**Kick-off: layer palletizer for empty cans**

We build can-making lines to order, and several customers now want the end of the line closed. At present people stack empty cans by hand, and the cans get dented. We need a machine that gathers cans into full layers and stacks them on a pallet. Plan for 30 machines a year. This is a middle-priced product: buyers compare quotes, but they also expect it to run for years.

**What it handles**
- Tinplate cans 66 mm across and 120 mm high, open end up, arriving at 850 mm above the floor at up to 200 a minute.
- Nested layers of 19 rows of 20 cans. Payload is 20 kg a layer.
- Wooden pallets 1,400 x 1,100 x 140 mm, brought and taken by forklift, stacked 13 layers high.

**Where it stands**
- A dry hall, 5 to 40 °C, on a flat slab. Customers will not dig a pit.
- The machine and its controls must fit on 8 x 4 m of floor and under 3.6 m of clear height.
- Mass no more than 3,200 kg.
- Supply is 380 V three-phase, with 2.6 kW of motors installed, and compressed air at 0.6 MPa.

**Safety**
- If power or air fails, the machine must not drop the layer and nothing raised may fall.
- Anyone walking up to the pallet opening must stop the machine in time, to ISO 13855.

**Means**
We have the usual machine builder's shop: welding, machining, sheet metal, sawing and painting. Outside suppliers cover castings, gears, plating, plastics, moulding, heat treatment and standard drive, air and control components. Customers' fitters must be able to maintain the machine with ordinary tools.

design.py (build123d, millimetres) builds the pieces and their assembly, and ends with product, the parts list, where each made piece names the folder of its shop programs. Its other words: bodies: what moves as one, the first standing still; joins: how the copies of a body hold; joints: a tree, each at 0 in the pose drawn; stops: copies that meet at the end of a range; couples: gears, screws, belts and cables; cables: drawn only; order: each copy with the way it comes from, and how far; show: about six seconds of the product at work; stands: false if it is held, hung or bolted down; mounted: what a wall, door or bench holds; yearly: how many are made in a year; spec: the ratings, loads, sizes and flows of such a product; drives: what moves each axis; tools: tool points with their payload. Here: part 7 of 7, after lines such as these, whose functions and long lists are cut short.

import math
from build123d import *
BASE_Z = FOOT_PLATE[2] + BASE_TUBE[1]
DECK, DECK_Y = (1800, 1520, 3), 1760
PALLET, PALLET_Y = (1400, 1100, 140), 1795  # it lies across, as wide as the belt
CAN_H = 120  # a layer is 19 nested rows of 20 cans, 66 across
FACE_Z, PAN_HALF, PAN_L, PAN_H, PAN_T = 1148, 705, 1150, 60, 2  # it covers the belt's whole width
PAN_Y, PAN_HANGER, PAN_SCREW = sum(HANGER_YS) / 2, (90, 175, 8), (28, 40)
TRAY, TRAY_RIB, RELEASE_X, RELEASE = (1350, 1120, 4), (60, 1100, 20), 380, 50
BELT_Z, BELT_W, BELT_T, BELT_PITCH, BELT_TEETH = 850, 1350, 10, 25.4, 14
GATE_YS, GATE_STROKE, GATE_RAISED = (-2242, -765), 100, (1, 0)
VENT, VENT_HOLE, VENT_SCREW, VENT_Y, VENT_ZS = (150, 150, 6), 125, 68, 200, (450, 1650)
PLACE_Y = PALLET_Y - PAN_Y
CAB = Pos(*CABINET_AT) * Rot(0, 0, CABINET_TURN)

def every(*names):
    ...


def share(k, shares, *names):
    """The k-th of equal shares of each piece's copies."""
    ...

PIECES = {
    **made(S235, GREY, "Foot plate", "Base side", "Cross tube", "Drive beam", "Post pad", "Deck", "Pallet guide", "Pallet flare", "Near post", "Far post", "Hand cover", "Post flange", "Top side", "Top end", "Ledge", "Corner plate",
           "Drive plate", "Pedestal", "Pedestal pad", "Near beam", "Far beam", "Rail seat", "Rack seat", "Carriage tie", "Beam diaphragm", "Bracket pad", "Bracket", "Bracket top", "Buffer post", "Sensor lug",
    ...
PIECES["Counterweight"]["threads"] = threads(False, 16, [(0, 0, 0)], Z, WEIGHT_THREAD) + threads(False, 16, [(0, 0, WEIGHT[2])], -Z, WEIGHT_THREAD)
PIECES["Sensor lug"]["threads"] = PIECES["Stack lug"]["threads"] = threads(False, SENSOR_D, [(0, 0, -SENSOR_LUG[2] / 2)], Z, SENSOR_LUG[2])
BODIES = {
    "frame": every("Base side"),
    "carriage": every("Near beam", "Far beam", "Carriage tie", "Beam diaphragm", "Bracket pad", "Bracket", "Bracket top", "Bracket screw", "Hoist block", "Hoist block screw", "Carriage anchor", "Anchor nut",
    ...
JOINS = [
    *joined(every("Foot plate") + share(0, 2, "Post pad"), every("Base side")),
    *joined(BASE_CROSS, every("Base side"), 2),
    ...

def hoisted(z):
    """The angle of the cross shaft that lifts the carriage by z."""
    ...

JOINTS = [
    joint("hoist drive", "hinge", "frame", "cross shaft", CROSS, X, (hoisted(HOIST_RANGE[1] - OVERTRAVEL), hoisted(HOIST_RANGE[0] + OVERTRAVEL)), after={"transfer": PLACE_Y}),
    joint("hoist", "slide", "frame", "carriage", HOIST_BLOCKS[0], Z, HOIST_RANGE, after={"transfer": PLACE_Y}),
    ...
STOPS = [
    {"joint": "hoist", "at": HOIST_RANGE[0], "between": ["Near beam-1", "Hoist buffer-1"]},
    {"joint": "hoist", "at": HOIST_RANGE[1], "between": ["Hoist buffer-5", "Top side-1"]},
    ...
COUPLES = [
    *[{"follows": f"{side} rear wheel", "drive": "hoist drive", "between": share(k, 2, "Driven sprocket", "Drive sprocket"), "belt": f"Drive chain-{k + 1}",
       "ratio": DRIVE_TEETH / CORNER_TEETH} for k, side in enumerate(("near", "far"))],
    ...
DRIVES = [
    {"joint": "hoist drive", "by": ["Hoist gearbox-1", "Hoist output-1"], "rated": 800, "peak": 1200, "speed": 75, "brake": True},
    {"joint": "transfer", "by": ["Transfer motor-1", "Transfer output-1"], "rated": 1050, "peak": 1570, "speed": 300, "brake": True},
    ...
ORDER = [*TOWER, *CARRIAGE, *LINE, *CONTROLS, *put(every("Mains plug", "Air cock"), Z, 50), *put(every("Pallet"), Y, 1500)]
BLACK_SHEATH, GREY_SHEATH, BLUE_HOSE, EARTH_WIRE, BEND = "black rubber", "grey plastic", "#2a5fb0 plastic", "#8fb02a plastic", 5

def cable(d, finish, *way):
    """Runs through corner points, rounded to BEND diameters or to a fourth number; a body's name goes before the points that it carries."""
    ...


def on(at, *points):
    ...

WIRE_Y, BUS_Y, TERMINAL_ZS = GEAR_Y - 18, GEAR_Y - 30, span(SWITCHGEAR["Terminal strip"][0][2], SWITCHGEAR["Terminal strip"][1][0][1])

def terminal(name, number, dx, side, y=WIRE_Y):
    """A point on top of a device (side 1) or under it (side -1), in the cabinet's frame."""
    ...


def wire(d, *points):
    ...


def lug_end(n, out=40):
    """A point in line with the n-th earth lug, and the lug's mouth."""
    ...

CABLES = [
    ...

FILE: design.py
    cable(6, EARTH_WIRE, *on(CAB, terminal("Terminal strip", 1, -290, 1), (-290, WIRE_Y, 640), (-300, 120, 640), (-300, 120, 450)), "door", *lug_end(2, 230)),
    wire(5, terminal("Terminal strip", 1, -270, 1), (-270, WIRE_Y, 580), (-370, VENT_Y, 580), (-370, VENT_Y, VENT_ZS[0] + VENT_HOLE / 2 - 1)),
]

PICK_Z, PLACE_Z = (top + CAN_H - FACE_Z for top in (BELT_Z, BASE_Z + DECK[2] + PALLET[2]))  # the head lands on the layer, and sets the first one down

product = {
    "name": "Four-post layer palletizer",
    "yearly": 30,
    "pieces": PIECES,
    "bodies": BODIES,
    "joins": JOINS,
    "joints": JOINTS,
    "stops": STOPS,
    "couples": COUPLES,
    "drives": DRIVES,
    "tools": [{"on": "Face pan-1", "at": [0, PAN_Y, FACE_Z], "payload_kg": 20}],
    "cables": CABLES,
    "order": ORDER,
    "show": [
        {"move": {"infeed belt": -360, "layer belt": -360}, "seconds": 0.6},
        {"move": {"layer belt": -540}, "seconds": 0.3},
        {"move": {"outer gate": -GATE_STROKE, "inner gate": GATE_STROKE}, "seconds": 0.5},
        {"move": {"layer belt": -1080}, "seconds": 0.6},
        {"move": {"inner gate": 0, "hoist drive": hoisted(PICK_Z)}, "seconds": 0.5},
        {"move": {"hoist drive": hoisted(700)}, "seconds": 0.9},
        {"move": {"transfer": PLACE_Y}, "seconds": 0.9},
        {"move": {"hoist drive": hoisted(PLACE_Z)}, "seconds": 1.1},
        {"move": {"release": RELEASE}, "seconds": 0.3},
        {"move": {"hoist drive": 0, "outer gate": 0}, "seconds": 0.7},
        {"move": {"transfer": 0, "release": 0}, "seconds": 0.7},
    ],
    "stands": False,
    "mounted": every("Foot plate", "Levelling foot", "Trunk foot") + share(0, 2, "Cabinet lug"),
    "spec": {"size": [None, None, 3150], "grams": 2800000, "volts": 380, "watts": 2600},
}
